**Storm research aircraft: product brief**

**Who and why**
- University weather groups want wind, pressure, temperature and humidity from beside and under storms.
- We need an unmanned fixed-wing aircraft, built to order for one group at a time, about 20 a year.

**Flight**
- 3 hours at 17 m/s on an average of 200 W; 21.6 V supply, to suit the groups' chargers.
- Flying mass 6.8 kg.
- Top speed at least 30 m/s; touchdown at 15 m/s or less.
- Gusts of 4 g.

**Instruments**
- Up to 0.6 kg in the nose.
- Five-hole wind probe, 8 mm across and 335 mm long, its tip at least 200 mm ahead of the body in undisturbed air.
- Inertial unit 45 x 40 x 11 mm, held rigidly to the probe; air data unit 50 x 36 x 16 mm; humidity sonde 44 x 20 x 9 mm. All have M3 holes.
- Camera 38 x 66 x 24 mm; upward infrared thermometer, 20 mm across.

**Field use**
- No runway: launched at up to 5 g by a line ending in a ring of 4 mm wire, landed on grass.
- Rain and small hail.
- Span up to 2.6 m, length up to 2.3 m with the probe.
- Travels in an estate car: no item over 1.7 m.
- Rigging and battery change without tools.
- One switch on the outside cuts every drive.

**Cost**
- Build cost up to 7,000 euros without instruments, with tooling spread over 60 aircraft.

**Design reasoning**

## What the storm and the launcher ask

The foam available to the shop weighs 150 g/L, and with it I estimate a flying mass of 7.8 kg, not 6.8. I size for the higher figure, a weight of 76.5 N.

- Launch: 5 x 76.5 = 380 N on the hook.
- Gust: 4 x 76.5 N, of which each wing panel carries about 37 %, so 112 N.
- Pull-out at top speed: 55 N down on the tail.
- Energy: 3 h x 200 W = 600 Wh.

## Keeping the probe in clean air

| Layout | At the brief's limits | Verdict |
|---|---|---|
| Propeller in the nose | The probe reaches 235 mm out, only 0.7 of a 330 mm propeller's diameter, so it reads the propeller's inflow | Out |
| Rear propeller, no tail | Ailerons hinge 0 to 300 mm behind the balance point, too close to trim full flap | Out |
| Rear propeller between two booms | Probe tip 1.5 m ahead of the propeller; elevator 1.0 m behind the balance point | Chosen |
| One-piece wing | 2.3 m long against 1.7 m allowed | Out |
| Two panels on joiner tubes | Longest item is the fuselage with probe, 1.52 m, or 1.64 m with the blades folded aft | Chosen |

The booms' inner faces stand 199 mm from the middle, so a 330 mm propeller clears them by 34 mm. A 381 mm one would clear by 8.5 mm.

## A wing that comes apart

The panels add 0.77 m² to a centre section of about 0.25 m². At 15 m/s the lift coefficient is 76.5 / (138 x 1.0) = 0.55, which flaps at 45° should give with margin.

The main joiner is an 18 x 16 carbon tube. The lift acts 413 mm outboard of the stub's face, so the moment is 112 N x 0.413 m = 46 N m. Over a section modulus of 215 mm³ that is 215 MPa, even if the rear joiner carries nothing. A 12 x 10 tube alone would see 530 MPa.

Beyond the joiner, two 5 x 3 carbon spars lie one over the other, 39 mm apart. The outer panel bends them with 15.5 N m, or 400 N and 32 MPa in each. A printed rib of the wing's full depth hands their load to the joiner. The joiner's sleeve carries the resulting twist to the plywood root rib, which bears on both joiners.

## Booms and tail

Each boom is foam round two 6 x 4 carbon tubes. Half the tail load, 27.5 N, acts 545 mm behind the rear joiner: 15 N m over tubes 44 mm apart gives 22 MPa. The upper tube ends 45 mm ahead of the load, so there the lower one takes 1.2 N m alone, or 73 MPa. Stub and wing keep the boom between them, and both joiners pass through it. The fins are fixed; the ailerons do the steering.

## Getting weight out of dense foam

Solid, these parts would bring the aircraft to an estimated 11 kg. So the fuselage becomes a 5.5 mm shell with ribs, and wings and stabiliser are hollowed from below to a roof of about 4 mm. Polyester film, 0.075 mm thick, closes the wings and stabiliser.

## Five hinges and their servos

Each surface is a foam wedge wrapped in film and hinged on 24 mm tape. A servo of 0.3 N m rated and 0.9 N m stalled drives it by a pushrod on the upper side, clear of the ground. I take 0.7 per radian as hinge-moment coefficient.

- Flap, 45° at 17 m/s: needs 0.16 N m; has 0.28 rated, 0.85 peak.
- Aileron, 22° at 30 m/s: needs 0.50; has 0.42 rated, 1.26 peak. That will do for a short roll, not for holding: the autopilot must be set to hold no more than 22° x 0.42 / 0.50 = 18° at that speed.
- Elevator, 35° at 30 m/s: needs 0.27; has 0.49 rated, 1.46 peak.

One horn serves all five. Its peg is 6 mm deep and slopes to 4.5 mm at the rear end, where the elevator is 4.8 mm thick: a straight peg would stand about 1 mm out of the underside.

## Drive, energy and balance

Two packs of 21.6 V and 14 Ah hold 605 Wh. The motor turns 500 rpm/V, so 63 A gives 1.2 N m, within the controller's 65 A limit. The blades fold, because a blade pointing down would reach 65 mm below the belly.

Before each flight the crew sets the charge at which the autopilot turns home: what the way back takes, plus a tenth of the packs. That tenth, 60 Wh, is 17 minutes of flight, enough for a second approach.

The packs make up 2.4 kg. They lie on hook-and-loop tape and can slide 98 mm aft when the nose carries its full 0.6 kg. At launch they pull 118 N over 7,300 mm² of tape, 0.016 N/mm².

## Rain, hook and belly

The upper films wrap the leading edges and lap 15 mm underneath, so no film edge there faces the wind. Gutters drain the battery hatch's rear seam, and the belly's cells under the bays have drains. The hook ends 7.5 mm above the belly's lowest line, so in a level landing the belly touches first.

## Materials and processes at 20 a year

The cost aim limits moulds to three, for the deep double-curved pieces. Wings and tail are routed, since moulds for them would serve only 60 aircraft.

| Pieces | Material | Process | What it asks of the shape |
|---|---|---|---|
| Fuselage halves, battery hatch | Foam | Moulded | 1.5° draft, no undercuts |
| Wings, stabiliser, control surfaces, boom cheeks, fins | Foam | Routed | Corners to suit the cutter |
| Skids, tip plates | Foam | Laser-cut | Flat |
| Skins, hinge tape | PET film | Cut flat; upper and control-surface skins ironed round | Straight bends |
| Trays, battery stop, socket plate, root and stub ribs, tongues | 3 mm plywood | Laser-cut | Flat; stop and socket plate have tabs |
| Nose cap, middle and rear hatch, joiner and tip ribs, horns, boom sockets, other small fittings | PA12 | Nylon powder printing | Thin walls, open hollows |
| Motor mount, launch hook | Aluminium 5052-H32 | Laser-cut, one bend | Holes clear of the bend |
| Sensor carrier, washer plates | Aluminium 5052-H32 | Laser-cut | Flat |
| Pushrods | Stainless steel 304 | Cut and threaded M2 | Straight |
| Avionics and logger boards | FR4 | Reflowed | Flat |

Carbon tubes, glass rods, motor, propeller, servos, packs, radios and sensors are bought.

## Leads and hoses

Power leads keep to the right wall and most signal leads to the left. Each wing has a six-pole plug in its root rib that mates as the wing slides on. The elevator's lead runs through the left boom. Six hoses join the probe to the air data unit. A button on the left of the fuselage opens the main switch, which feeds the motor and all regulators.

## Building and rigging

Trays are fitted out on the bench and glued into the lower half with the joiner sleeves; then the upper half goes on. The nose is a module on two screws. In the field the tail drops over the stubs, the joiners slide through, the tail's plug goes in, the wings slide on, and one thumb screw locks each. Magnets hold the battery hatch.

## Check against the brief

- 3 hours: **missed**, about 2.5 h estimated. The packs would last 2.8 h, but the servos would die with them, so the autopilot lands the aircraft with 60 Wh left: (605 - 60) / 216 = 2.5 h.
- 200 W at 17 m/s: **missed** by the same estimate, 605 Wh / 2.8 h = 216 W. It must fall with the mass, by an amount to be measured in flight, but even 200 W uses up the 545 Wh above the reserve in 545 / 200 = 2.7 h: the weather groups must choose between a shorter flight and more cells, which would push the mass back over 6.8 kg and take up travel that the packs need to balance 0.6 kg in the nose.
- 6.8 kg: **missed**, 7.8 kg estimated. The shop must obtain a lighter foam; whether it saves the whole 1.0 kg, and is strong enough in walls thinned for the dense one, is still to be checked.
- 21.6 V: **met**.
- 30 m/s: **to be tested**; blade pitch x speed is 0.229 m x 167/s = 38 m/s.
- Touchdown at 15 m/s: **to be tested**.
- 4 g gust: **to be tested** on a loaded wing.
- 5 g launch: **to be tested**; the hook block's glued flange sees 380 N / 2,860 mm² = 0.13 N/mm². The ring's 4 mm wire fits the hook's 5 mm mouth.
- 0.6 kg in the nose: **to be tested**; it uses all of the packs' travel, and the balance point still moves about 13 mm forward. Landing with full flap already takes 15° of the elevator's 35° up; what the shift adds must be worked out first.
- Probe 200 mm ahead: **met**, 235 mm.
- Rigid tie from probe to inertial unit: **to be tested**; a 1.5 mm aluminium carrier screwed to the nose cap makes it.
- Other instruments: **met**; air data unit and sonde each sit on two M3 screws, the 38 x 66 mm camera in a recess 38.4 x 66.4 mm at its floor, and the thermometer faces up in a well 20 mm across at its floor.
- Span and length: **met**, 2.31 m of 2.6 m and 2.07 m of 2.3 m.
- Longest item 1.7 m: **met**, 1.64 m with the blades folded aft.
- No tools in the field: **met**; rigging takes only thumb screws and push-in plugs, and under their magnet-held hatch the packs have hook-and-loop straps and plugs pulled by hand.
- Outside switch: **met**; it also cuts the servos.
- Rain, hail and grass landings: **to be tested**.
- Cost: **not costed**; three moulds, routed wings and bought tubes serve it, but parts, labour and a sixtieth of the tooling must be added up against the 7,000 euros before release.

Other trade-offs: the propeller cannot turn on the ground, so motor tests need a stand. The shop sets the autopilot to keep the motor off until the aircraft is clear of the ground and the launch line, and again from just before touchdown, because a nudged throttle would swing the blades into the ground and at the crew. The servos have no brakes. Neither the lighter foam nor any further cells are in the model yet: it still has the dense foam and the two packs.

design.py (build123d, millimetres) builds the pieces and their assembly, and ends with product, the parts list, where each made piece names the folder of its shop programs. Part 1 of 4:

FILE: design.py
"""A twin-boom pusher drone for storm research: x from nose to tail, y to the right wing, z up."""

import math
from bisect import bisect
from collections import namedtuple
from functools import cache
from itertools import accumulate

from build123d import *


LEFT, RIGHT = -1, 1
SIDES = (LEFT, RIGHT)
SIDE_NAME = {LEFT: "left", RIGHT: "right"}
CARBON_DENSITY, GLASS_DENSITY = 1.55, 1.9  # g/cm3
PLY = 3  # plywood
FILM = 0.075  # polyester laminating film and hinge tape, 3 mil
DRAFT = 1.5
FIT, PRINT_FIT = 0.2, 0.4  # play on the diameter of a glued seat, and of a printed bore in which a tube slides
M2_CLEAR, M3_CLEAR, M4_CLEAR = 2.2, 3.4, 4.5
M3_INSERT, M4_INSERT = (4, 5), (5, 6)  # heat-set inserts: hole, length

# Fuselage
PARTING = 96  # height of the seam between the two mouldings
BODY_ROWS = [  # x, half width, belly, spine, fullness of the shoulder
    (12, 24, 85, 104, 3), (42, 42, 72, 116, 3.5), (100, 61, 59, 134, 4), (168, 73, 47, 152, 4.5), (260, 80, 35, 174, 4.5),
    (400, 83, 25, 185, 4.5), (550, 84, 14, 186, 4.5), (700, 84, 0, 177, 4.5), (780, 83, 0, 166, 4.5), (870, 82, 4, 154, 4.5),
    (1040, 77, 22, 135, 4), (1140, 69, 36, 120, 4), (1200, 60, 45, 114, 3.5), (1255, 48, 58, 108, 3)]
BELLY_FULLNESS = 2.7
STUB_Y, STUB_END = 196, 1226
STUB_ROWS = [(30, 560, 700, 166, 42), (74, 598, 740, 158, 50), (92, 658, 790, 148, 63), (125, 696, 840, 142, 76), (STUB_Y + 2, 713, 870, 140, 82)]  # y, leading edge, crest x, top, underside
STUB_TOP, STUB_UNDER = [(980, 135), (1100, 121), (STUB_END, 101)], [(1100, 84), (STUB_END, 89)]  # x, z behind the crest
SCALLOPS, SCALLOP_D = (112, 156), 30  # y of the round notches in the stub's trailing edge
NOSE_SEAM, NOSE_WALL = 168, 1.4
NOSE_POCKET, NOSE_FLOOR = [(38, 16), (64, 35), (132, 55), (156, 55)], 90  # x, half width
FRONT_BAY = (146, 310, 50, 68, 132)  # from x, to x, half width, floor, ceiling
MAIN_BAY = (286, 844, 57, 52, 134)
REAR_BAY = (912, 1126, 48, 58)  # from x, to x, half width, floor
TROUGH_HALF, TROUGH_FLOOR = 28, 74
SUMP_DEPTH, SUMP_HALF = 8, 46  # room for straps and nuts under the trays
TUNNEL_HALF, TUNNEL_FLOOR = 46, 63  # cable way under the main joiner
STUB_TUNNEL = (926, 984, 9)  # from x, to x, half height
BAY_RADIUS = 12
DRAIN = (8, 6)  # slot at the low end of each cell of the belly
DRAINS = [(146, 0, 50), (282, 0, 33), (380, 0, 27), (434, 27, 24), (892, 0, 6), (1006, 0, 18), (1102, 0, 30), (1142, 0, 38),  # x, y, z
          *[(x, side * 10, z) for x, z in ((622, 6), (730, 0), (758, 0), (858, 3), (916, 8)) for side in SIDES]]  # each side of the keel
WALL, CORE_HALF = 5.5, 72  # the mouldings are cored out between ribs, for the shop's dense foam
LEDGE_T = 6.5  # foam under the hatches' ledges
BODY_CELLS = [  # from x, to x, ledge of the tray, half width under the ledge
    (175, 292, 0, 0), (298, 441, 52, 47), (447, 631, 52, 47), (637, 741, 52, 47), (747, 843, 52, 47), (849, 878, 52, 47),
    (906, 990, 0, 0), (996, 1069, 0, 0), (1091, 1128, 58, 39)]
KEELS = [(488, 882, MAIN_BAY[3] - SUMP_DEPTH), (902, 994, REAR_BAY[3])]  # from x, to x, top: with the ribs they take the belly landing
STUB_CELLS = [(716, 801, 84, 191), (807, 878, 84, 191), (860, 900, 92, 134), (860, 900, 140, 184), (906, 1009, 78, 191),  # from x, to x, from y, to y
              (1015, 1069, 78, 129), (1050, 1085, 90, 122), (1053, 1085, 135, 186), (1091, 1180, 78, 191)]
HATCH_CELLS = [[(256, 18), (330, 40), (490, 55), (610, 59), (678, 59)], [(660, 48), (737, 48)]]  # x, half width
STIFFENER_D, STIFFENER_LENGTH, STIFFENER_X = 3, 490, 414  # from the launch hook to behind the main joiner
STIFFENERS = [(78.3, PARTING - STIFFENER_D / 2, 0.75, 3), (52.5, MAIN_BAY[3] - STIFFENER_D / 2, 0, 0)]  # y, z, dip in degrees, width of the rebate beside the rod
BUTTON_X, BUTTON_D, BUTTON_FACE, BEZEL_D = 283, 12, -81, 14

# Hatches
HATCH_GAP, HATCH_WALL, HATCH_HALF = 0.8, 1.2, 67
LEDGE_Z, LEDGE_END_Z = 156, 104
HATCH_SEAMS = (744, 872, 1165)  # x: battery to middle, middle to rear, end
BATTERY_HATCH = [(222, 22), (326, 47), (490, 62), (610, HATCH_HALF), (HATCH_SEAMS[0], HATCH_HALF)]  # x, half width
BRIDGE = (733, 756)  # from x, to x: the deck runs across under the seam of the battery hatch
BATTERY_OPENING = [(262, 20), (335, 41), (470, 48), (BRIDGE[0], 48)]
GUTTER, GUTTER_DEPTH = (738, 749), 3  # in the bridge; it leads the seam's rain out at both sides
SIDE_GUTTER = (815, 8)  # to x, width: beside the middle hatch
HATCH_TONGUE, HATCH_TONGUE_Y = (5, 12), 30  # the battery hatch lies on two of them and holds the middle hatch's front down
FINGER_NOTCH = (424, 496, 164, 12)  # from x, to x, floor at its rear, slope of the floor
MAGNET_D, MAGNET_H = 10, 3
MAGNETS = [(x, side * y) for x, y in ((243, 12), (690, 58), (720, 58)) for side in SIDES]  # 90 N in all, against 29 N of suction at top speed
MIDDLE_SCREWS, REAR_SCREWS = [(859, 42, 141)], [(886, 53, 137), (1142, 54, 106)]  # x, y, top of the anchor
ANCHOR_D, ANCHOR_H, HATCH_BOSS_H = 14, 10, 15
KNOB_D, KNOB_H = 14, 6
GPS_X, GPS_D, GPS_H, GPS_Z, GPS_TILT = 1083, 72, 12, 130.5, 8
WHIP_X, WHIP_SEAT, WHIP_LENGTH = 1034, 137, 186
SMA_D, SMA_HOLE, SMA_THREAD, SMA_MATE = 6.35, 6.5, 11, 4.5  # SMA bulkhead socket, 1/4-36: thread, hole, length of thread, and how far it enters a plug
SMA_FLATS, SMA_HEX = 8, 2  # hexagon of the socket and of its nut
STALK_AT, STALK_D, STALK_LENGTH = (684, -35), 5, 60
SOCKET_GRIP, BUSH_D, BUSH_FLANGE = 4, 11, (22, SMA_HEX)  # panel between an antenna socket and its nut; bush in the foam hatch
STALK_SEAT = LEDGE_Z + SOCKET_GRIP
ANTENNA_RISE = SMA_THREAD - SOCKET_GRIP - SMA_MATE  # an antenna seats on the socket's end, clear of the nut
SCOOP = (172, 221, 24, 146, 169)  # from x, to x, half width, seat, top

# Nose module
PROBE_Z, PROBE_D, PROBE_TIP, PROBE_END = 134, 8, -223, 112
HOUSING_ROWS = [(13, 6, 6), (28, 10, 10), (52, 13, 12), (100, 16, 13), (160, 18, 13)]  # x, half width, half height
PROBE_SCREW_X, PROBE_BOSS_Z, PROBE_KEY_HOLE = 96, 122, 5  # its key goes in through the belly
NOSE_VENT = (98, 117, 10, 3)  # x, z, length, height, in both flanks
SONDE_STALK = (56, 84, 101.5, 4)  # x, y of its tip, z, diameter: it stands 37 out of the right flank
CARRIER_T = 1.5
CARRIER_OUTLINE = [(36, 20), (66, 42), (150, 59)]  # x, half width
CARRIER_SCREWS = [(72, 27), (143, 48)]
NOSE_BOLT_X, NOSE_BOLT_Y, NOSE_KEY_HOLE = 160, 59, 7  # two upright screws, driven through holes in the belly
NOSE_EAR, NOSE_SPIGOT, NOSE_LUG = (14, 6), (7, 1.5), 12  # side and thickness; diameter and height; height
BULKHEAD_HALF, BULKHEAD_H, BULKHEAD_T = 66, 44, 2
CAMERA_AT, CAMERA = (828, -112, 134), (38, 66, 24)
THERMOMETER_AT, THERMOMETER_D = (944, -152, 128), 20

# Flying surfaces. A panel lies on its flat underside, with its root's leading edge over the origin.
Panel = namedtuple("Panel", "root tip lead span hinge")  # chords to the sharp edge, x of the tip's leading edge, span, hinge ahead of the sharp edge
WING = Panel(604, 244, -107, 928, 85)
STABILISER = Panel(302, 302, 0, 398, 65)
DECK_SLOPE, DECK_START, NOSE_HEIGHT = 0.135, 0.35, 0.022  # the upper side is flat behind DECK_START
UPPER_NOSE = [(0, NOSE_HEIGHT), (0, 0.055), (0.16, DECK_SLOPE * (1 - 0.16)), (DECK_START, DECK_SLOPE * (1 - DECK_START))]  # Bezier points, in chords
LOWER_NOSE = [(0, NOSE_HEIGHT), (0, 0.006), (0.018, 0), (0.042, 0)]
FILM_LAP, LAP_LIFT = 15, FILM + 0.01  # each film wraps its nose and ends on the underside, over the edge that faces the wind
FILM_FACES = [1, 0.86, 0.69, 0.52, 0.35, 0.17, 0.01], [0.41]  # places on the upper and the lower nose curve where the film lies flat between rolled bends
BLUNT = 11  # cut off the sharp trailing edge
WING_ROOT, DIHEDRAL = (715, 215, 84), 0.75
STABILISER_ROOT, STABILISER_INCIDENCE = (1550, -STABILISER.span / 2, 56), 6  # nose down, against the pitching moment of wing and flaps
SLOT_W, SLOT_PITCH, SLOT_FIRST = 14, 25.4, 25  # slot width is that of a stock cutter
SPAR_AT, SPAR_D, SPAR_BORE = 0.255, 5, 3
Joiner = namedtuple("Joiner", "x z d sleeve wing_sleeve reach")  # place, tube, its sleeves in the body and in a wing, y of its end
MAIN_JOINER, REAR_JOINER = Joiner(892, 100, 18, 19, 20, 570), Joiner(1080, 97, 12, 13, 13, 320)
JOINERS = (MAIN_JOINER, REAR_JOINER)
TUBE_WALL, SLEEVE_FIT, SLEEVE_SHORT = 1, 0.1, 3  # the joiners stand out of their sleeves and end against the foam
JOINER_RIB_Y, RIB_WEB, RIB_FLANGE = 342.5, 1.2, 1.4  # in the wing's frame; the rib fills a slot
COLLAR_HUB, COLLAR_PLATE = (23.6, 14), (56, 20, 1.6)  # diameter and length; length, height and thickness
LOCK_X, LOCK_Y, LOCK_SEAT = 1031, 147, 131.5
LOCK_BLOCK = (32, 24, 86, 102)  # length, width, underside, top
TONGUE_W, TONGUE_Z, TONGUE_HEAD, TONGUE_PLAY = 24, 95, (48, 14), 0.8
PLUG_X, PLUG_Z, PLUG = 942, 99, (18, 10)  # six-pole wing plug
TAIL_PLUG_X, TAIL_PLUG, SERVO_PLUG = 972, (10, 8), (10, 5)  # three-pole plugs at the left boom and on each servo
PLUG_REACH = 7  # the wing and tail plugs stand this far into the wing's root
LEAD_W, LEAD_DEPTH, LEAD_WELL = 5, 10, 14  # channels for the servo leads
TIP_RIB_T, TIP_PLATE_T, TIP_BOSS_D = 4, 6, 8
TIP_SCREWS = [(66, 9), (112, 9)]  # from the tip's leading edge, over the underside
STABILISER_SPARS = [(77, 9), (190, 6)]  # x, z in the panel
CELL_ROOF, CELL_RADIUS, CELL_STEPS, SPAR_WEB, HINGE_WEB = 4, 10, (0.055, 0.135), 5, 10  # the cores are hollowed from below, for the shop's dense foam
CELL_FLAT = 0.32  # ahead of this share of the chord the upper side curves away, and a cell's floor steps down with it
NOSE_CELLS = {  # from y, to y
    WING: [(6, 111), (116, 213), (218, 314), (319, 416), (421, 492), (497, 594), (599, 695), (700, 797), (802, 922)],
    STABILISER: [(8, 131), (137, 261), (267, 390)]}
DECK_CELLS = {  # from y, to y, from x or the spar, to x or the hinge
    WING: [(20, 108, 243, 350), (49, 131, 192, 238), (5, 108, 376, None), (113, 208, 274, None), (213, 360, 192, None), (116, 330, None, 161),
           (365, 412, None, None), (417, 490, 166, None), (417, 490, None, 96), *[(y0 - 2, y1 - 1, None, None) for y0, y1 in NOSE_CELLS[WING][-4:]]],
    STABILISER: [(8, 124, None, 181), (199, 292, None, 181), (298, 390, None, 181), *[(y0, y1, 196, None) for y0, y1 in NOSE_CELLS[STABILISER]]]}

# Controls
HINGE_GAP, BEVEL_LAND, TAPE_W = 1, 0.6, 24
BEVEL_SPARE = 12  # the bevel opens this much further than the throw; the slope of the upper side takes 9 of it
FOLD_R = 0.1  # of the film round a surface's corners
THROW, FLAP_THROW, ELEVATOR_UP, ELEVATOR_DROOP = 22, 45, 35, 20
ELEVATOR_TRIM, LANDING_TRIM = 3, 15  # up, with the balance point at x 776: level at 17 m/s, and with full flap at 13 m/s
CROW = 12  # both ailerons go up by this with full flap, against its pitching moment
HORN_H, HORN_FOOT, HORN_T, HORN_BALL_X = 44, 34, 3, 8
HORN_NUB = (1, 25, 4)  # x, z, radius
HORN_PEG = (20, 6, 4.5)  # length, depth, depth at the rear end, where the elevator is 4.8 thick
SERVO, SERVO_SHAFT, SERVO_SINK = (30, 10, 35), 8, 14  # length, thickness, height; shaft from its end; shaft under the skin
ARM, ARM_T, ARM_GAP = 22, 2.5, 4
BALL_D, BALL_FOOT, BALL_HEAD, LINK_LENGTH, LINK_THREAD = 5.5, 4.5, 3, 18, 9
ROD_D, ROD_THREAD, ROD_SLEEVE_D = 2, 10, 3
COVER = (-30, 34, -58, 15)  # x and y about the servo's ball
BLISTER = (-28, 25, 20, 21)  # from x, to x, width, height
Control = namedtuple("Control", "panel start end rod_y servo_x horn_x lean droop up down")  # span of the surface, pushrod, servo shaft, horn behind the hinge, arm's lean, surface's droop, throws
CONTROLS = {
    "flap": Control(WING, 4, 306, 194, 240, 5, -10, 0, 0, FLAP_THROW),
    "aileron": Control(WING, 309, 925, 474, 132, 8, 8, 0, THROW, THROW),
    "elevator": Control(STABILISER, 3, 395, 184, 134, 3, 47, ELEVATOR_DROOP, ELEVATOR_UP, THROW)}

# Tail
BOOM_Y, CHEEK_T = STUB_Y + PLY + 6, 6
BOOM_NOSE = [(800, 76), (735, 82), (708, 97), (732, 119), (800, 137), (880, 143), (1000, 139), (1120, 130)]
FIN_ROOT, FIN_TOP, FIN_T = [(1549, 115), (1807, 106)], [(1622, 258), (1504, 258)], 10
BOOM_TAIL = [(1280, 124), *FIN_ROOT, (1846, 74), (1761, 25), (1617, 28), (1591, 45), (1565, 55), (1280, 62)]
BOOM_TUBE_D, BOOM_TUBE_BORE = 6, 4
BOOM_TUBES = [((800, 126), (1580, 103)), ((800, 83), (1765, 52))]
SOCKET_L, SOCKET_T = 26, 6  # printed blocks that tie the tubes to the joiners
BOOM_LEAD = [(TAIL_PLUG_X, PLUG_Z), (1004, 109), (1100, 109), (1300, 96), (1640, 91), (1667, 75)]  # channel of the elevator lead
BOOM_CELLS, BOOM_CELL_DEPTH = [(770, 873), (1100, 1345), (1351, 1610)], 3.5  # from x, to x
FIN_TONGUE, FIN_TONGUE_T, FIN_POCKET_TOP = (1596, 1770, 97), 4, 122  # from x, to x, lower edge
FLUTE_PITCH, FLUTE_W, FLUTE_DEPTH, FLUTE_FIRST = 12, 6, 1.5, 126
SKID_T = 8
SKID = [(960, 44), (1040, 8), (1110, 0), (1252, 0), (1250, 24), (1255, 42)]
ROOT_PLATE_T = 5

# Drive
MOTOR_X, MOTOR_Z, MOTOR_D, MOTOR_BASE, MOTOR_BELL, SHAFT_D, SHAFT_LENGTH = 1198, 100, 42, 12, 44, 5, 20
MOTOR_CIRCLE = 25  # four M3, the face of a 42 mm outrunner
MOUNT_T, MOUNT_W, MOUNT_FOOT, MOUNT_RADIUS = 2.5, 46, 58, 3
MOUNT_BOLTS = [(x, y) for x in (1147, 1180) for y in (-11, 11)]
TEE_NUT = (4.2, 2.8, 11, 1)  # M3: barrel, its length, flange, its thickness
PROP_X, PROP_D, PIVOT_R = 1274, 330, 23
BLADE_ROOT, BLADE_EYE, YOKE_W, YOKE_T = 8, 7, 14, 12  # 8 mm roots on M3 pivots, the usual folding propeller
COLLET_THREAD, SPINNER_D, SPINNER_LENGTH = 8, 18, 20

# Bays
TRAY_Z, MOTOR_TRAY_Z = MAIN_BAY[3], REAR_BAY[3]
BATTERY_TRAY, AVIONICS_TRAY, TRAY_HALF = (296, 709), (710, 840), 55
CELL_D, CELL_GRID, PACK_H = 19, (6, 4), 70  # sleeved 18650 cells, upright
PACK_L, PACK_W = CELL_D * CELL_GRID[0], CELL_D * CELL_GRID[1]
BATTERY_X = 488  # the packs lie end to end and are slid to balance the aircraft: 5 forward, or 98 aft for the full payload
PACKS = [BATTERY_X + way * PACK_L / 2 for way in (-1, 1)]
STOP_X, SOCKET_PLATE_X = 367.5, 701.5  # the ends of their travel
STRAP_W, STRAP_T, STRAP_FIRST, STRAP_PITCH, STRAP_SLOT = 20, 1.5, 414.5, PACK_L / 2, 40
PAD_W, PAD_T, PAD_Y = 16, 2, 29  # two strips of hook-and-loop tape, with their mates on the packs
XT90, XT90_LENGTH, XT90_Y, XT90_Z = (22, 11), 15, 16, 115  # section and length of each half; the two stand upright behind the packs
HOOK_X, HOOK_FACE, HOOK_SEAT = 440, 25.5, 33  # heights of the block's underside and of its seat in the belly
HOOK_T, HOOK_L, HOOK_FOOT, HOOK_RADIUS = 2.5, 56, 22, 3
HOOK_BOLTS = [(HOOK_X + way * 21, -14) for way in (-1, 1)]
HOOK_BLOCK_Y, HOOK_KEEL, HOOK_FLANGE = -10, (60, 26), (96, 46, 1.6)
HOOK_POST = (STRAP_FIRST + STRAP_PITCH / 2, 12, 26)  # x between two straps, length, width
STANDOFF_H, BOARD_T, BOARD_RADIUS = 8, 1.6, 3
Board = namedtuple("Board", "x length width inset")  # middle, sizes, holes from the edges
LOGGER, AVIONICS = Board(331, 62, 76, 5), Board(772, 124, 88, 5)
BOARD_Z = TRAY_Z + PLY + STANDOFF_H


# ---------------------------------------------------------------- frames

WING_FRAME = Pos(WING_ROOT) * Rot(DIHEDRAL, 0, 0)
STABILISER_FRAME = Pos(STABILISER_ROOT) * Rot(0, -STABILISER_INCIDENCE, 0)
FRAMES = {WING: WING_FRAME, STABILISER: STABILISER_FRAME}
ALONG_X, ALONG_Y = Rot(0, 90, 0), Rot(-90, 0, 0)  # turn a piece's z to +x, to +y
FLIPPED, UPRIGHT = Rot(180, 0, 0), Rot(90, 0, 0)  # UPRIGHT stands a plate up along the aircraft
ON_BASE = (Align.CENTER, Align.CENTER, Align.MIN)
HANGING = (Align.CENTER, Align.CENTER, Align.MAX)


def sided(place, side):
    """A place on the right of the aircraft, or its mirror image on the left."""
    plane = Plane(place)
    origin, x, z = (Vector(v.X, side * v.Y, v.Z) for v in (plane.origin, plane.x_dir, plane.z_dir))
    return Location(Plane(origin, x, z))


def handed(part, side):
    """A right-hand piece, or the left-hand one."""
    return part if side == RIGHT else mirror(part, Plane.XZ, mode=Mode.PRIVATE)


def aimed(start, end):
    """The place of a rod that runs along its z from start toward end."""
    return Location(Plane(start, z_dir=Vector(end) - Vector(start)))


def both_halves(outline):
    """A symmetric outline from its (x, half width) points."""
    return [(x, -half) for x, half in outline] + list(reversed(outline))


def between(a, b, share):
    return a + (b - a) * share


# ---------------------------------------------------------------- fuselage skin

def even(rows, count):
    """Rows at even steps, on curves that pass through the given ones without overshoot."""
    steps = [math.hypot(b[0] - a[0], max(abs(v - u) for u, v in zip(a[1:], b[1:]))) for a, b in zip(rows, rows[1:])]
    rates = [[(v - u) / h for u, v in zip(a, b)] for a, b, h in zip(rows, rows[1:], steps)]
    slopes = [rates[0], *([2 * p * q / (p + q) if p * q > 0 else 0 for p, q in zip(a, b)] for a, b in zip(rates, rates[1:])), rates[-1]]
    run, out = [0, *accumulate(steps)], []
    for i in range(count):
        s = i * run[-1] / (count - 1)
        k = min(bisect(run, s), len(steps)) - 1
        t, h = (s - run[k]) / steps[k], steps[k]
        out.append([(1 + 2 * t) * (1 - t) ** 2 * a + t * (1 - t) ** 2 * h * p + t * t * (3 - 2 * t) * b + t * t * (t - 1) * h * q
                    for a, b, p, q in zip(rows[k], rows[k + 1], slopes[k], slopes[k + 1])])
    return out


def arch(x, half, base, crown, fullness, spans=16):
    """Half a cross-section: from the base level over the crown, its flanks leaning in by the draft."""
    high = crown - base
    lean = math.tan(math.radians(DRAFT)) * abs(high)
    turns = [k * math.pi / 400 for k in range(401)]
    rise = [0, *(math.sin(t) ** (2 / fullness) for t in turns[1:-1]), 0]
    fine = [Vector(x, (half - lean * r) * math.copysign(abs(math.cos(t)) ** (2 / fullness), math.cos(t)), base + high * r) for t, r in zip(turns, rise)]
    run = [0, *accumulate((b - a).length for a, b in zip(fine, fine[1:]))]
    spots = [(bisect(run, s) - 1, s) for s in (run[-1] * k / spans for k in range(1, spans))]
    points = [fine[0], *(between(fine[i], fine[i + 1], (s - run[i]) / (run[i + 1] - run[i])) for i, s in spots), fine[-1]]
    ways = [Vector(0, -lean, way * high).normalized() * (run[-1] / spans) for way in (1, -1)]
    return Wire([Edge.make_spline(points, ways, parameters=list(range(spans + 1)), scale=False), Edge.make_line(points[-1], points[0])])


def body(up, wall=0, rows=BODY_ROWS, count=40):
    """The body above (up = 1) or below (up = -1) the seam, reaching a little past it; with a wall, the room inside."""
    base = PARTING - up * (2 + wall)
    return Solid.make_loft([arch(x + wall, half - wall, base, *((spine - wall, fullness) if up > 0 else (belly + wall, BELLY_FULLNESS)))
                            for x, half, belly, spine, fullness in even(rows, count)])


def stub_profile(y, lead, crest, top, under, up):
    """Half of the wing stub's aerofoil, as points from the leading to the trailing edge."""
    base = PARTING - up
    high = (top if up > 0 else under) - base
    nose = [(between(lead, crest, along), base + high * rise) for along, rise in ((0, 0), (0.1, 0.42), (0.42, 0.82), (1, 1))]
    aft = STUB_TOP if up > 0 else [(STUB_TOP[0][0], between(under, STUB_UNDER[0][1], 0.6)), *STUB_UNDER]
    return [Vector(x, y, z) for x, z in nose + aft]


def stub(up):
    """The right wing stub above or below the seam; its inner sections flare into the body as a fillet."""
    wires = []
    for row in even(STUB_ROWS, 12):
        points = stub_profile(*row, up)
        heel = Vector(points[-1].X + 0.3, row[0], points[0].Z)
        ways = [Vector(0.2, 0, up).normalized() * 22, (points[-1] - points[-2])]
        curve = Edge.make_spline(points, ways, parameters=[0, 0.8, 1.8, 3, 4, 5, 6], scale=False)
        wires.append(Wire([curve, Edge.make_line(points[-1], heel), Edge.make_line(heel, points[0])]))
    return Solid.make_loft(wires)


@cache
def fuselage_skin(up):
    """Body and both stubs on one side of the seam, as one solid."""
    right = stub(up)
    with BuildPart() as skin:
        add([body(up), right, right.mirror(Plane.XZ)])
        with Locations((0, 0, PARTING)):
            Box(4000, 2 * STUB_Y, 200, align=ON_BASE if up > 0 else HANGING, mode=Mode.INTERSECT)
        add([well(STUB_END - 2, side * y, SCALLOP_D, PARTING - up, PARTING + up * 20) for y in SCALLOPS for side in SIDES], mode=Mode.SUBTRACT)
    return skin.part


def drafted(outline, wide_z, narrow_z, radius=3):
    """A drafted prism over an outline, widest at wide_z: a core or a raised pad of the mould."""
    way = 1 if narrow_z > wide_z else -1
    with BuildPart() as prism:
        with BuildSketch(Plane((0, 0, wide_z), (1, 0, 0), (0, 0, way))) as plan:
            Polygon(*[(x, way * y) for x, y in outline][::way], align=None)
            fillet(plan.vertices(), radius)
        extrude(amount=abs(narrow_z - wide_z), taper=DRAFT)
    return prism.part


def bay(x0, x1, y0, y1, wide_z, narrow_z, radius=3):
    return drafted([(x0, y0), (x1, y0), (x1, y1), (x0, y1)], wide_z, narrow_z, radius)


def well(x, y, d, narrow_z, wide_z):
    """A drafted round pocket that is d across at its floor."""
    depth = abs(wide_z - narrow_z)
    return Solid.make_cone(d / 2, d / 2 + depth * math.tan(math.radians(DRAFT)), depth, Plane((x, y, narrow_z), z_dir=(0, 0, wide_z - narrow_z)))


# ---------------------------------------------------------------- aerofoil

def chord_at(panel, y):
    return between(panel.root, panel.tip, y / panel.span)


def on_panel(panel, y, along, height=0):
    """The point at span y whose place in the section is given in chords."""
    chord = chord_at(panel, y)
    return Vector(panel.lead * y / panel.span + along * chord, y, height * chord)


def hinge_x(panel, y):
    return on_panel(panel, y, 1).X - panel.hinge


def on_deck(panel, x, y, lift=0):
    """The point of the flat upper side over x, y."""
    return Vector(x, y, DECK_SLOPE * (on_panel(panel, y, 1).X - x) + lift)


def deck(panel, x, y):
    """A plane on the skin of the flat upper side, its x along the chord."""
    origin = on_deck(panel, x, y)
    aft, out = on_deck(panel, x + 1, y) - origin, on_deck(panel, x, y + 1) - origin
    return Plane(origin, aft, aft.cross(out)).offset(FILM)


def bezier(points, t):
    """Point and direction of a cubic Bezier curve."""
    a, b, c, d = (Vector(*p) for p in points)
    spot = a * (1 - t) ** 3 + b * 3 * t * (1 - t) ** 2 + c * 3 * t * t * (1 - t) + d * t ** 3
    return spot, ((b - a) * (1 - t) ** 2 + (c - b) * 2 * t * (1 - t) + (d - c) * t * t).normalized()


@cache
def crest(along):
    """Height of the curved upper side, in chords."""
    return min((bezier(UPPER_NOSE, k / 2000)[0] for k in range(2001)), key=lambda spot: abs(spot.X - along)).Y


def aerofoil(panel, y):
    """The panel's section ahead of the hinge."""
    upper, lower = ([on_panel(panel, y, *p) for p in nose] for nose in (UPPER_NOSE, LOWER_NOSE))
    top = on_deck(panel, hinge_x(panel, y) - HINGE_GAP / 2, y)
    corners = [upper[-1], top, Vector(top.X, y, 0), lower[-1]]
    return Wire([Edge.make_bezier(*upper), *(Edge.make_line(a, b) for a, b in zip(corners, corners[1:])), Edge.make_bezier(*lower[::-1])])


def film_faces(folds):
    """Outward normals of a film's flat faces. Its folds are lines from root to tip; the first and the last are its edges."""
    return [(tip - root).cross(following - root).normalized() for (root, tip), (following, _) in zip(folds, folds[1:])]


def film_rows(folds, radii, end, lift):
    """Points of a film's root or tip section, at a lift over its inner face: the first edge, three for each bend, and the last edge."""
    normals, rows = film_faces(folds), []
    for fold, radius, before, after in zip(folds, [0, *radii, 0], [normals[0], *normals], [*normals, normals[-1]]):
        run, centre = fold[1] - fold[0], fold[end] - (before + after) * radius / (1 + before.dot(after))
        spots = [centre + out.normalized() * (radius + lift) for out in ((before, before + after, after) if radius else (before,))]
        rows.append([spot + run * (fold[end].Y - spot.Y) / run.Y for spot in spots])
    return rows


def film_section(folds, radii, end):
    rows = film_rows(folds, radii, end, 0) + [row[::-1] for row in film_rows(folds, radii, end, FILM)[::-1]]
    edges = []
    for row, following in zip(rows, rows[1:] + rows[:1]):
        edges += [Edge.make_three_point_arc(*row)] if len(row) > 1 else []
        edges.append(Edge.make_line(row[-1], following[0]))
    return Wire(edges)


def skin_folds(panel):
    """Folds and bend radii of the film that runs from the hinge over a panel's upper side and round its nose."""
    tangents = [(spot, way * sense) for nose, places, sense in zip((UPPER_NOSE, LOWER_NOSE), FILM_FACES, (-1, 1)) for spot, way in (bezier(nose, t) for t in places)]
    ends = []
    for y in (0, panel.span):
        lines = [*tangents, (Vector(0, -LAP_LIFT / chord_at(panel, y)), Vector(1, 0))]
        corners = [a + u * (b - a).cross(v).Z / u.cross(v).Z for (a, u), (b, v) in zip(lines, lines[1:])]
        ends.append([on_deck(panel, hinge_x(panel, y) - HINGE_GAP / 2, y), *(on_panel(panel, y, corner.X, corner.Y) for corner in corners),
                     on_panel(panel, y, LOWER_NOSE[-1][0]) + Vector(FILM_LAP, 0, -LAP_LIFT)])
    folds = list(zip(*ends))
    normals, tip = film_faces(folds), ends[1]
    rooms = [min((corner - on_panel(panel, panel.span, spot.X, spot.Y)).length for spot, _ in tangents[k:k + 2]) for k, corner in enumerate(tip[1:-1])]
    return folds, [round((0.96 * room - FILM) / math.tan(math.radians(a.get_angle(b)) / 2), 1) for room, a, b in zip(rooms, normals, normals[1:])]


def in_wing(x, y, z):
    """An aircraft point in the right wing's own frame."""
    return (WING_FRAME.inverse() * Pos(x, y, z)).position


def wing_slots():
    """The lightening slots, as (y, front x, rear x): a nose row, a middle row broken by joiner and servos, and a rear row."""
    joiner, slots = MAIN_JOINER.x - WING_ROOT[0], []
    for k in range(35):
        y = SLOT_FIRST + k * SLOT_PITCH
        hinge, share = hinge_x(WING, y), y / WING.span
        front, rear = on_panel(WING, y, 0.3).X, hinge - between(128, 76, share)
        spans = [(hinge - between(91, 45, share), hinge - 23)]
        if 2 <= k <= 31:
            spans.append((on_panel(WING, y, 0.11).X, on_panel(WING, y, 0.215).X))
        if k <= 4:
            spans.append((268, 330))
        if 8 <= k <= 11:
            spans.append((joiner + 26, rear))
        if 9 <= k <= 14:
            spans.append((front, joiner - 15))
        if k >= 20:
            spans.append((front, rear))
        slots += [(y, round(a), round(b)) for a, b in spans]
    return slots


def spar_line(up):
    """Root and tip end of the upper or lower spar's axis."""
    sink = SPAR_D / 2 + FIT
    return [on_panel(WING, y, SPAR_AT, crest(SPAR_AT) * (up > 0)) - Vector(0, 0, up * sink) for y in (0, WING.span)]


def joiner_groove(joiner):
    """x, outer end and depth of the groove for a sleeve in the wing's underside."""
    root = in_wing(joiner.x, WING_ROOT[1], joiner.z)
    corner = CUTTER_R - math.sqrt(CUTTER_R ** 2 - (CUTTER_R - (joiner.wing_sleeve - joiner.d) / 2) ** 2)  # the joiner ends against the groove's round corners
    return root.X, round(joiner.reach - WING_ROOT[1] + corner + 0.4, 1), round(root.Z + joiner.wing_sleeve / 2 + 0.05, 1)


def spar_groove(up, d):
    root, tip = spar_line(up)
    return u_groove(between(root, tip, -0.01), between(root, tip, 1.01), d, (0, 0, up))


# ---------------------------------------------------------------- control linkage

def surface_range(name):
    control = CONTROLS[name]
    return [-control.up - control.droop, control.down - control.droop]


def servo_axis(control):
    """The point of the servo's shaft line that lies under its ball."""
    spot = on_deck(control.panel, control.servo_x, control.rod_y, -SERVO_SINK)
    return Vector(spot.X, spot.Y, round(spot.Z, 1))


def servo_pockets(control):
    """Pockets for the servo's case and for its arm, as (x0, x1, y0, y1, floor)."""
    x, y, z = servo_axis(control)
    face = y - BALL_FOOT - ARM_T - ARM_GAP
    case = (x + SERVO_SHAFT - SERVO[0] - 6, x + SERVO_SHAFT + 6, face - SERVO[2] - 8, y + 9, z - SERVO[1] / 2)
    return case, (x - 24, x + 30, y - 10, y + 9, z - SERVO[1] / 2)


def lead_well(control):
    """Where the servo's lead drops into the channel of the underside."""
    x0, _, y0, _, _ = servo_pockets(control)[0]
    return x0 + 12, y0 + LEAD_WELL / 2


def servo_joint(control):
    """Where the servo's plug meets its socket, on top of the case."""
    return servo_axis(control) + Vector(-4, -28, (SERVO[1] + SERVO_PLUG[1]) / 2)


def lead_channels(panel):
    """Centre lines of the channels in a panel's underside."""
    if panel == STABILISER:
        x, y = lead_well(CONTROLS["elevator"])
        return [[(x, -LEAD_W), (x, y)]]
    plug, beside = PLUG_X - WING_ROOT[0], MAIN_JOINER.x - WING_ROOT[0] + 22
    flap, aileron = lead_well(CONTROLS["flap"]), lead_well(CONTROLS["aileron"])
    return [[(plug, 20), (plug, flap[1] - 30), flap], [(plug, 30), (beside, 90), (beside, aileron[1] - 25), (beside - 25, aileron[1]), aileron]]


def hinge_line(control):
    """The ends of the surface's hinge, on the skin, in its panel's frame."""
    return [deck(control.panel, hinge_x(control.panel, y), y).origin for y in (control.start, control.end)]


def surface_place(control, droop=0):
    """A surface's origin in its panel: on the hinge at its inner end, x aft in its top face."""
    return Location(deck(control.panel, hinge_x(control.panel, control.start), control.start)) * Rot(0, droop, 0)


def surface_run(control):
    """The hinge line as a vector in the surface's own frame."""
    return Plane(surface_place(control)).to_local_coords(hinge_line(control)[1])


def horn_spot(control):
    """The front of the horn's foot in the surface's own frame."""
    run = surface_run(control)
    lean = HORN_H * deck(control.panel, 0, 0).z_dir.Y
    spot = run * ((control.rod_y - BALL_FOOT - HORN_T / 2 - lean - control.start) / (control.end - control.start))
    return Vector(round(spot.X + control.horn_x, 1), round(spot.Y, 1), 0)


Linkage = namedtuple("Linkage", "servo arm inner_ball cover surface tape horn outer_ball")


@cache
def linkage(name):
    """Where the pieces of one control lie on the right of the aircraft."""
    control = CONTROLS[name]
    frame = FRAMES[control.panel]
    shaft = frame * Pos(servo_axis(control)) * ALONG_Y * Pos(0, 0, -BALL_FOOT - ARM_T - ARM_GAP)
    arm = shaft * Rot(0, 0, control.lean - 90)
    surface = frame * surface_place(control, control.droop)
    horn = surface * Pos(horn_spot(control))
    return Linkage(shaft, arm, arm * Pos(ARM, 0, ARM_GAP + ARM_T + BALL_FOOT), frame * Location(deck(control.panel, control.servo_x, control.rod_y)),
                   surface, frame * surface_place(control), horn, horn * Pos(HORN_BALL_X, HORN_T / 2 + BALL_FOOT, HORN_H) * ALONG_Y)


def rod_length(name):
    """The pushrod is cut to a whole millimetre; the links' threads take up the rest."""
    parts = linkage(name)
    return round((parts.outer_ball.position - parts.inner_ball.position).length - 2 * (LINK_LENGTH - LINK_THREAD + 1.5))


# ---------------------------------------------------------------- wing and stabiliser

CUTTER_R = 5  # corners of routed pockets


def pocket(x0, x1, y0, y1, floor, depth, radius=CUTTER_R):
    """A routed pocket with round corners, from its floor up (or down, if depth is negative)."""
    with BuildPart() as room:
        with BuildSketch(Plane.XY.offset(floor)), Locations(((x0 + x1) / 2, (y0 + y1) / 2)):
            RectangleRounded(x1 - x0, y1 - y0, radius)
        extrude(amount=depth)
    return room.part


def channel(points, width):
    """The track of a cutter along a line of points."""
    with BuildSketch() as track:
        for a, b in zip(points, points[1:]):
            with Locations(between(Vector(*a), Vector(*b), 0.5)):
                SlotCenterToCenter(math.dist(a, b), width, rotation=math.degrees(math.atan2(b[1] - a[1], b[0] - a[0])))
    return track.sketch


def u_groove(start, end, d, opening):
    """A round-bottomed groove along a line, open toward a direction."""
    run = Vector(end) - Vector(start)
    across = Vector(opening).cross(run)
    with BuildPart() as groove:
        with BuildSketch(Plane(start, across, run)), Locations((0, d)):
            SlotCenterToCenter(2 * d, d, rotation=90)
        extrude(amount=run.length)
    return groove.part


def cell_outline(corners):
    with BuildSketch() as outline:
        Polygon(*corners, align=None)
        fillet(outline.vertices(), CELL_RADIUS)
    return outline.sketch


def nose_cells(panel):
    """Outline and depth of each step of the cells ahead of the spar."""
    return [(cell_outline([(on_panel(panel, y, SPAR_AT).X - SPAR_WEB, y) for y in (y0, y1)] + [(on_panel(panel, y, front).X, y) for y in (y1, y0)]),
             round(crest(front) * chord_at(panel, y1) - CELL_ROOF + 0.5))
            for y0, y1 in NOSE_CELLS[panel] for front in CELL_STEPS if (SPAR_AT - front) * chord_at(panel, y1) > SPAR_WEB + 2.4 * CELL_RADIUS]


def cell_plane(panel):
    """The floor of the cells behind the spar, parallel to the flat upper side."""
    return deck(panel, hinge_x(panel, 0), 0).offset(-FILM - CELL_ROOF)


def deck_cells(panel):
    """For each cell behind the spar, its steps: the outline in the plane of the floor, and how far under that plane the step lies."""
    plane, cells = cell_plane(panel), []
    for y0, y1, front, rear in DECK_CELLS[panel]:
        rears = [(rear or hinge_x(panel, y) - HINGE_WEB, y) for y in (y0, y1)]
        steps = [([(front or on_panel(panel, y, CELL_FLAT).X, y) for y in (y1, y0)], 0)]
        if not front:
            along = SPAR_AT + SPAR_WEB / chord_at(panel, y0)
            fall = (DECK_SLOPE * (1 - along) - crest(along)) * chord_at(panel, y0)
            steps.insert(0, ([(on_panel(panel, y, SPAR_AT).X + SPAR_WEB, y) for y in (y1, y0)], math.ceil(2 * fall) / 2))
        cells.append([(cell_outline([tuple(plane.to_local_coords(Vector(corner)))[:2] for corner in rears + fronts]), drop)
                      for fronts, drop in steps if rears[0][0] - fronts[1][0] > 2.4 * CELL_RADIUS])
    return cells


def panel_blank(panel):
    return Solid.make_loft([aerofoil(panel, y) for y in (0, panel.span)], ruled=True)


def panel_core(panel):
    """A foam panel, hollowed from below, with the pockets of its servos and the channels of their leads."""
    controls = [control for control in CONTROLS.values() if control.panel == panel]
    with BuildPart() as core:
        add(panel_blank(panel))
        add([extrude(outline, amount=depth, mode=Mode.PRIVATE) for outline, depth in nose_cells(panel)], mode=Mode.SUBTRACT)
        for steps in deck_cells(panel):
            for outline, drop in steps:
                with BuildSketch(cell_plane(panel).offset(-drop)):
                    add(outline)
        extrude(amount=-70, mode=Mode.SUBTRACT)
        for control in controls:
            add([pocket(*room, 40) for room in servo_pockets(control)], mode=Mode.SUBTRACT)
        with BuildSketch():
            for line in lead_channels(panel):
                add(channel(line, LEAD_W))
        extrude(amount=LEAD_DEPTH, mode=Mode.SUBTRACT)
        for control in controls:
            with Locations(lead_well(control)):
                Cylinder(LEAD_WELL / 2, 60, align=ON_BASE, mode=Mode.SUBTRACT)
    return core.part


def root_pockets():
    """Pockets in the wing's underside for the sleeves, the collar, the tongue's head and the plugs, as (x0, x1, y0, y1, depth)."""
    lock, plug = in_wing(LOCK_X, WING_ROOT[1], TONGUE_Z + PLY), in_wing(PLUG_X, WING_ROOT[1], PLUG_Z)
    rooms = [(x - joiner.wing_sleeve / 2, x + joiner.wing_sleeve / 2, -12, end, depth) for joiner in JOINERS for x, end, depth in [joiner_groove(joiner)]]
    hub = in_wing(MAIN_JOINER.x, WING_ROOT[1], MAIN_JOINER.z)
    rooms += [(hub.X - half, hub.X + half, -12, end, round(hub.Z + COLLAR_HUB[0] / 2 + 0.5))
              for half, end in ((COLLAR_HUB[0] / 2 + FIT, COLLAR_HUB[1] + CUTTER_R), (COLLAR_PLATE[0] / 2 + CUTTER_R, COLLAR_PLATE[2] + FIT))]
    rooms.append((lock.X - TONGUE_HEAD[0] / 2 - 1, lock.X + TONGUE_HEAD[0] / 2 + 1, -12, TONGUE_HEAD[1] + 1, round(lock.Z, 1)))
    depth, tail = round(plug.Z + PLUG[1] / 2 + 1), TAIL_PLUG_X - WING_ROOT[0]
    return rooms + [(plug.X - PLUG[0] / 2 - 2, plug.X + PLUG[0] / 2 + 2, -12, 44, depth), (tail - TAIL_PLUG[0] / 2 - 3, tail + TAIL_PLUG[0] / 2 + 3, -12, PLUG_REACH + 4, depth)]


def joiner_rib_slot():
    """Centre line of the slot for the joiner rib, from just ahead of the spars to just behind the main sleeve."""
    return [(round(on_panel(WING, JOINER_RIB_Y, SPAR_AT).X) - 5, JOINER_RIB_Y), (joiner_groove(MAIN_JOINER)[0] + COLLAR_HUB[0] / 2, JOINER_RIB_Y)]


@cache
def make_wing_core(side):
    if side == LEFT:
        return handed(make_wing_core(RIGHT), side)
    with BuildPart() as core:
        add(panel_core(WING))
        with BuildSketch():
            for y, front, rear in wing_slots():
                with Locations(((front + rear) / 2, y)):
                    SlotOverall(rear - front, SLOT_W)
        extrude(amount=60, mode=Mode.SUBTRACT)
        for up in (1, -1):
            add(spar_groove(up, SPAR_D), mode=Mode.SUBTRACT)
        add([pocket(x0, x1, y0, y1, 0, depth) for x0, x1, y0, y1, depth in root_pockets()], mode=Mode.SUBTRACT)
        extrude(channel(joiner_rib_slot(), SLOT_W), amount=60, mode=Mode.SUBTRACT)
    return core.part


def make_joiner_rib(side):
    """An I-beam of the wing's full depth."""
    y = JOINER_RIB_Y
    spars = [between(*spar_line(up), y / WING.span) for up in (1, -1)]
    sleeve = in_wing(MAIN_JOINER.x, WING_ROOT[1] + y, MAIN_JOINER.z)
    with BuildSketch() as bays:
        add(flat_aerofoil(WING, y + SLOT_W / 2))
        offset(amount=-RIB_FLANGE, kind=Kind.INTERSECTION)
        for spot, d in ((spars[0], SPAR_D + 6), (spars[1], SPAR_D + 6), (sleeve, COLLAR_HUB[0])):
            with Locations((spot.X, spot.Z)):
                Circle(d / 2, mode=Mode.SUBTRACT)
                Rectangle(RIB_FLANGE, 120, mode=Mode.SUBTRACT)
    with BuildPart() as rib:
        extrude(channel(joiner_rib_slot(), SLOT_W - FIT), amount=60)
        add(panel_blank(WING), mode=Mode.INTERSECT)
        with Locations(Pos(sleeve) * Rot(-DIHEDRAL, 0, 0) * ALONG_Y):
            Cylinder((MAIN_JOINER.wing_sleeve + FIT) / 2, 2 * SLOT_W, mode=Mode.SUBTRACT)
        for up in (1, -1):
            add(spar_groove(up, SPAR_D + FIT / 2), mode=Mode.SUBTRACT)
        for way in (1, -1):
            with BuildSketch(Plane.XZ.offset(way * RIB_WEB / 2 - y)):
                add(bays.sketch)
            extrude(amount=way * SLOT_W, mode=Mode.SUBTRACT)
    return handed(rib.part, side)


def make_sleeve_collar():
    """Ties the main sleeve, a torque tube, to the root rib, which bears on both joiners."""
    length, height, thick = COLLAR_PLATE
    with BuildPart() as collar:
        with BuildSketch(Plane.XZ):
            SlotOverall(length, height)
        extrude(amount=-thick)
        with Locations(ALONG_Y):
            Cylinder(COLLAR_HUB[0] / 2, COLLAR_HUB[1], align=ON_BASE)
        with Locations(Rot(-DIHEDRAL, 0, 0) * ALONG_Y):
            Cylinder((MAIN_JOINER.wing_sleeve + FIT) / 2, 4 * COLLAR_HUB[1], mode=Mode.SUBTRACT)
        chamfer(collar.faces().sort_by(Axis.Y)[-1].inner_wires()[0].edges(), 0.4)
    return collar.part


def make_stabiliser():
    with BuildPart() as core:
        add(panel_core(STABILISER))
        add([u_groove((x, -5, z), (x, STABILISER.span + 5, z), SPAR_D, (0, 0, -1)) for x, z in STABILISER_SPARS], mode=Mode.SUBTRACT)
    return core.part


def skin_windows(panel):
    """Openings of the upper film under the servo covers, as corners on the deck."""
    x0, x1, y0, y1 = COVER
    return [[deck(panel, control.servo_x, control.rod_y).from_local_coords(corner) for corner in ((x0 + 3, y0 + 3), (x1 - 3, y0 + 3), (x1 - 3, y1 - 3), (x0 + 3, y1 - 3))]
            for control in CONTROLS.values() if control.panel == panel]


def make_upper_skin(panel, side=RIGHT):
    with BuildPart() as skin:
        add(Solid.make_loft([film_section(*skin_folds(panel), end) for end in (0, 1)], ruled=True))
        for corners in skin_windows(panel):
            extrude(Face(Wire.make_polygon(corners)), amount=2, both=True, mode=Mode.SUBTRACT)
    return handed(skin.part, side)


def make_lower_skin(panel):
    """The flat film of the underside; turned over, it fits the other wing."""
    with BuildPart() as skin:
        with BuildSketch():
            Polygon(*[(hinge_x(panel, y) - HINGE_GAP / 2, y) for y in (0, panel.span)], *[(on_panel(panel, y, LOWER_NOSE[-1][0]).X, y) for y in (panel.span, 0)], align=None)
        extrude(amount=FILM)
    return skin.part


def flat_aerofoil(panel, y):
    """The section at y as a face in the sketch plane."""
    return Face(aerofoil(panel, y).moved(Rot(-90, 0, 0) * Pos(0, -y, 0)))


def make_root_rib():
    """Closes the wing's root and takes the spars, the sleeves, the tongue and the plugs."""
    with BuildPart() as rib:
        with BuildSketch():
            add(flat_aerofoil(WING, 0))
            for joiner in JOINERS:
                spot = in_wing(joiner.x, WING_ROOT[1], joiner.z)
                with Locations((spot.X, spot.Z)):
                    Circle((joiner.wing_sleeve + FIT) / 2, mode=Mode.SUBTRACT)
            for up in (1, -1):  # the swept spars lie aslant in their notches, and bear on the floors
                spot = between(*spar_line(up), -PLY / 2 / WING.span)
                with Locations((spot.X, spot.Z + up * (SPAR_D / 2 - FIT / 2))):
                    RectangleRounded(SPAR_D + 0.9, 2 * SPAR_D, SPAR_D / 2, mode=Mode.SUBTRACT)
            for x, z, (w, h) in ((LOCK_X, TONGUE_Z + PLY / 2, (TONGUE_W, PLY)), (PLUG_X, PLUG_Z, PLUG), (TAIL_PLUG_X, PLUG_Z, [size + 3 for size in TAIL_PLUG])):
                spot = in_wing(x, WING_ROOT[1], z)
                with Locations((spot.X, spot.Z)):
                    Rectangle(w + FIT, h + FIT, mode=Mode.SUBTRACT)
            for x, z, length, height in ((92, 24, 102, 30), (226, 37, 50, 14), (282, 22, 28, 24), (428, 12, 86, 9)):
                with Locations((x, z)):
                    SlotOverall(length, height, mode=Mode.SUBTRACT)
        extrude(amount=PLY)
    return rib.part


def make_wing_tongue():
    """Reaches through the boom into the stub, where the lock screw pins it."""
    neck = WING_ROOT[1] - LOCK_Y
    with BuildPart() as tongue:
        with BuildSketch() as plan:
            with Locations((0, -12)):
                Rectangle(TONGUE_W, neck + 12, align=(Align.CENTER, Align.MIN))
            chamfer(plan.vertices().group_by(Axis.Y)[0], 4)
            with Locations((0, neck)):
                Rectangle(*TONGUE_HEAD, align=(Align.CENTER, Align.MIN))
            fillet(plan.vertices().group_by(Axis.Y)[-1], CUTTER_R)
            Circle(M4_CLEAR / 2, mode=Mode.SUBTRACT)
        extrude(amount=PLY)
    return tongue.part

def make_tip_rib(side):
    """Its two bosses pass through the foam tip plate and carry the inserts."""
    with BuildPart() as rib:
        extrude(Face(aerofoil(WING, WING.span).moved(Pos(-WING.lead, -WING.span, 0))), amount=TIP_RIB_T, dir=(0, 1, 0))
        with Locations(*[Pos(x, TIP_RIB_T + TIP_PLATE_T, z) * ALONG_Y for x, z in TIP_SCREWS]):
            Cylinder((TIP_BOSS_D - FIT / 2) / 2, TIP_PLATE_T, align=HANGING)
            Hole(M3_INSERT[0] / 2)
        with BuildSketch(Plane.XZ):
            offset(flat_aerofoil(WING, WING.span).moved(Pos(-WING.lead, 0)), -1.6, kind=Kind.INTERSECTION)
            with Locations(*TIP_SCREWS):
                Rectangle(9, 60, mode=Mode.SUBTRACT)
        extrude(amount=-TIP_RIB_T + 1.4, mode=Mode.SUBTRACT)
    return handed(rib.part, side)


TIP_PLATE_NOSE = [(277, 25), (190, 33), (85, 33), (25, 26), (-7, 13), (30, -5), (88, -19), (160, -33), (243, -42)]
TIP_PLATE_TAIL = [(273, -38), (257, -7)]


def make_tip_plate():
    with BuildPart() as plate:
        with BuildSketch():
            with BuildLine():
                Spline(*TIP_PLATE_NOSE)
                Polyline(TIP_PLATE_NOSE[-1], *TIP_PLATE_TAIL, TIP_PLATE_NOSE[0])
            make_face()
            with Locations(*TIP_SCREWS):
                Circle(TIP_BOSS_D / 2, mode=Mode.SUBTRACT)
        extrude(amount=TIP_PLATE_T)
    return plate.part


WASHER_PLATE = (86, 16, 1)


def make_washer_plate():
    """Screwed down on the tip rib's bosses, it keeps the tip plate on them."""
    with BuildPart() as plate:
        with BuildSketch():
            RectangleRounded(*WASHER_PLATE[:2], 3)
            with GridLocations(TIP_SCREWS[1][0] - TIP_SCREWS[0][0], 1, 2, 1):
                Circle(M3_CLEAR / 2, mode=Mode.SUBTRACT)
        extrude(amount=WASHER_PLATE[2])
    return plate.part


# ---------------------------------------------------------------- control surfaces

def surface_section(control):
    """A surface's section square to its hinge, as (distance behind the hinge, z), from the top of its nose round the underside."""
    place, run = Plane(surface_place(control)), surface_run(control).normalized()
    across = Vector(run.Y, -run.X, 0)
    hinge = hinge_x(control.panel, control.start)
    near, far = (place.to_local_coords(Vector(x, control.start, 0)) for x in (hinge, hinge + control.panel.hinge - BLUNT))
    (a, za), (b, zb) = ((p.dot(across), p.Z) for p in (near, far))
    slope, bevel, nose = (zb - za) / (b - a), 1 / math.tan(math.radians(control.down + BEVEL_SPARE)), HINGE_GAP / 2
    foot = (-BEVEL_LAND + bevel * nose - za + slope * a) / (slope + bevel)
    return across, [(nose, -FILM), (nose, -BEVEL_LAND), (foot, za + slope * (foot - a)), (b, zb), (b, -FILM)]


def horn_slit(control):
    spot = horn_spot(control)
    return [(spot.X + (HORN_FOOT + way * (HORN_PEG[0] - HORN_T)) / 2, spot.Y) for way in (-1, 1)]


def make_surface(name, side):
    control = CONTROLS[name]
    run, (across, section) = surface_run(control), surface_section(control)
    with BuildPart() as surface:
        with BuildSketch(Plane((0, 0, 0), across, -run)):
            Polygon(*section, align=None)
        extrude(amount=run.length + 60, both=True)
        Box(2000, run.Y, 100, align=(Align.CENTER, Align.MIN, Align.CENTER), mode=Mode.INTERSECT)
        extrude(channel(horn_slit(control), HORN_T), amount=-20, mode=Mode.SUBTRACT)
    return handed(surface.part, side)


def surface_folds(control):
    """Folds and bend radii of the film that runs right round a surface, from the underside back to the underside."""
    run, (across, section) = surface_run(control), surface_section(control)
    top, land, foot, heel, tail = (Vector(*corner) for corner in section)
    aft = (heel - foot).normalized()
    lifted = foot + (foot - land) * LAP_LIFT / (foot - land).cross(aft).Z
    corners = [foot + aft, heel, tail, top, land, lifted, lifted + aft * FILM_LAP]
    return [(root, root + run) for root in (Vector(corner.X / across.X, 0, corner.Y) for corner in corners)], [FOLD_R] * len(section)


def make_surface_skin(name, side):
    """Closes the foam wedge to a tube that is stiff in torsion: an aileron's tip keeps 93 % of the horn's angle in cruise, and 80 % at 30 m/s."""
    control = CONTROLS[name]
    with BuildPart() as skin:
        add(Solid.make_loft([film_section(*surface_folds(control), end) for end in (0, 1)], ruled=True))
        extrude(channel(horn_slit(control), HORN_T), amount=-BEVEL_LAND / 2, mode=Mode.SUBTRACT)
    return handed(skin.part, side)


TAPE_BEND = 0.5  # inner radius of the tape where the elevator droops


def tape_outline(control):
    """The tape on the stiff side and on the moving side of the hinge, with a notch for the horn."""
    run, horn = surface_run(control), horn_spot(control)
    edge = lambda y, behind: (run.X * y / run.Y + behind * run.length / run.Y, y)
    notch = [edge(horn.Y - 9, TAPE_W / 2), edge(horn.Y - 9, 2), edge(horn.Y + 9, 2), edge(horn.Y + 9, TAPE_W / 2)]
    return [edge(0, -TAPE_W / 2), edge(0, TAPE_W / 2), *notch, edge(run.Y, TAPE_W / 2), edge(run.Y, -TAPE_W / 2)]


def make_hinge_tape(name):
    control = CONTROLS[name]
    with BuildPart() as tape:
        with BuildSketch():
            Polygon(*tape_outline(control), align=None)
        extrude(amount=100 if control.droop else FILM, both=bool(control.droop))
        if control.droop:
            with BuildSketch(Plane.XZ) as bent:
                with BuildLine() as line:
                    Line((-TAPE_W / 2, 0), (0, 0))
                    PolarLine((0, 0), TAPE_W / 2, -control.droop)
                    fillet(line.vertices().sort_by(Axis.X)[1], TAPE_BEND)
                    offset(amount=FILM, side=Side.LEFT)
                make_face()
            extrude(amount=-surface_run(control).Y, mode=Mode.INTERSECT)
    return tape.part


def make_horn():
    with BuildPart() as horn:
        with BuildSketch(Plane.XZ):
            with Locations((HORN_BALL_X, HORN_H)):
                Circle(5)
            with Locations(HORN_NUB[:2]):
                Circle(HORN_NUB[2])
            Polygon((1, 0), (HORN_FOOT - 1, 0), (HORN_BALL_X + 11, HORN_H * 0.45), (HORN_BALL_X + 4.8, HORN_H), (HORN_BALL_X - 4.8, HORN_H), align=None)
            with Locations((HORN_BALL_X, HORN_H), (HORN_BALL_X + 1, HORN_H - 11)):
                Circle(M2_CLEAR / 2, mode=Mode.SUBTRACT)
        extrude(amount=HORN_T / 2, both=True)
        with BuildSketch(), Locations((HORN_FOOT / 2, 0)):
            RectangleRounded(HORN_FOOT, 14, 4)
        extrude(amount=2)
        with BuildSketch(), Locations((HORN_FOOT / 2, 0)):
            SlotOverall(HORN_PEG[0] - FIT, HORN_T - FIT)
        extrude(amount=-HORN_PEG[1])
        with BuildSketch(Plane.XZ):
            rear = (HORN_FOOT + HORN_PEG[0]) / 2
            Polygon((HORN_FOOT / 2, -HORN_PEG[1]), (rear, -HORN_PEG[1]), (rear, -HORN_PEG[2]), align=None)
        extrude(amount=HORN_T, both=True, mode=Mode.SUBTRACT)
    return horn.part


def make_servo_cover(side):
    """A plate on the skin, with a blister over the arm that is open toward the horn."""
    x0, x1, y0, y1 = COVER
    front, rear, width, height = BLISTER
    with BuildPart() as cover:
        add(pocket(x0, x1, y0, y1, 0, 1.2))
        for wall, mode in ((0, Mode.ADD), (1.2, Mode.SUBTRACT)):
            for x, share in ((front + wall, 0.5), (front + 10, 0.75), (front + 26, 0.92), (x1 + 1 if wall else rear, 1 + 0.04 * bool(wall))):
                with BuildSketch(Plane.YZ.offset(x)) as section, Locations((-1.5, -wall)):
                    Rectangle(width - 2 * wall, height * share, align=(Align.CENTER, Align.MIN))
                    fillet(section.vertices().group_by(Axis.Y)[-1], 6 - wall)
            loft(ruled=True, mode=mode)
    return handed(cover.part, side)


def make_pushrod(name):
    """Threaded M2 at both ends."""
    with BuildPart() as rod:
        Cylinder(ROD_D / 2, rod_length(name), align=ON_BASE)
    return rod.part


# ---------------------------------------------------------------- tail

def boom_underside(x):
    (x0, z0), (x1, z1) = BOOM_NOSE[0], BOOM_TAIL[-1]
    return between(z0, z1, (x - x0) / (x1 - x0))


def stabiliser_spars():
    """x and z of the stabiliser's spars in the aircraft."""
    return [(spot.X, spot.Z) for spot in ((STABILISER_FRAME * Pos(x, 0, z)).position for x, z in STABILISER_SPARS)]


def boom_holes():
    """x, z and diameter of the round holes through a boom."""
    return ([(joiner.x, joiner.z, joiner.d + FIT) for joiner in JOINERS] + [(x, z, SPAR_D) for x, z in stabiliser_spars()]
            + [(*BOOM_LEAD[k], 15) for k in (0, -1)])


BOOM_WINDOWS = [(PLUG_X, PLUG_Z, PLUG[0] + 4, PLUG[1] + 4), (LOCK_X, TONGUE_Z + PLY / 2, TONGUE_W + 6, 7)]  # x, z, length, height
WINDOW_R = 3


def boom_socket_span(joiner):
    """Heights of the lower and the upper boom tube at a joiner."""
    return [round(between(a[1], b[1], (joiner.x - a[0]) / (b[0] - a[0])), 1) for a, b in reversed(BOOM_TUBES)]


def make_boom_socket(joiner):
    """Saddles both boom tubes and bears on a joiner."""
    low, high = boom_socket_span(joiner)
    with BuildPart() as socket:
        add(pocket(joiner.x - SOCKET_L / 2, joiner.x + SOCKET_L / 2, low + 2, high - 2, -SOCKET_T / 2, SOCKET_T, WINDOW_R))
        for start, end in BOOM_TUBES:
            with Locations(aimed(start, end)):
                Cylinder((BOOM_TUBE_D + FIT) / 2, math.dist(start, end), align=ON_BASE, mode=Mode.SUBTRACT)
        with Locations((joiner.x, joiner.z)):
            Cylinder((joiner.d + PRINT_FIT) / 2, SOCKET_T, mode=Mode.SUBTRACT)
        if joiner == REAR_JOINER:
            with Locations(Pos(joiner.x, BOOM_LEAD[1][1]) * ALONG_X):
                Cylinder(1.9, SOCKET_L, mode=Mode.SUBTRACT)
    return socket.part


def boom_outline():
    with BuildSketch() as outline:
        with BuildLine():
            Spline(*BOOM_NOSE)
            Polyline(BOOM_NOSE[-1], *BOOM_TAIL, BOOM_NOSE[0])
        make_face()
    return outline.sketch


def ball_track(start, end, d):
    """The groove that a ball cutter leaves in the plane z = 0."""
    with BuildPart() as track:
        with BuildSketch(Plane(Vector(*start), Vector(*end) - Vector(*start), (0, 0, 1))):
            with Locations((math.dist(start, end) / 2, 0)):
                SlotCenterToCenter(math.dist(start, end), d)
            split(bisect_by=Plane.XZ)
        revolve(axis=Axis(Vector(*start), Vector(*end) - Vector(*start)))
    return track.part
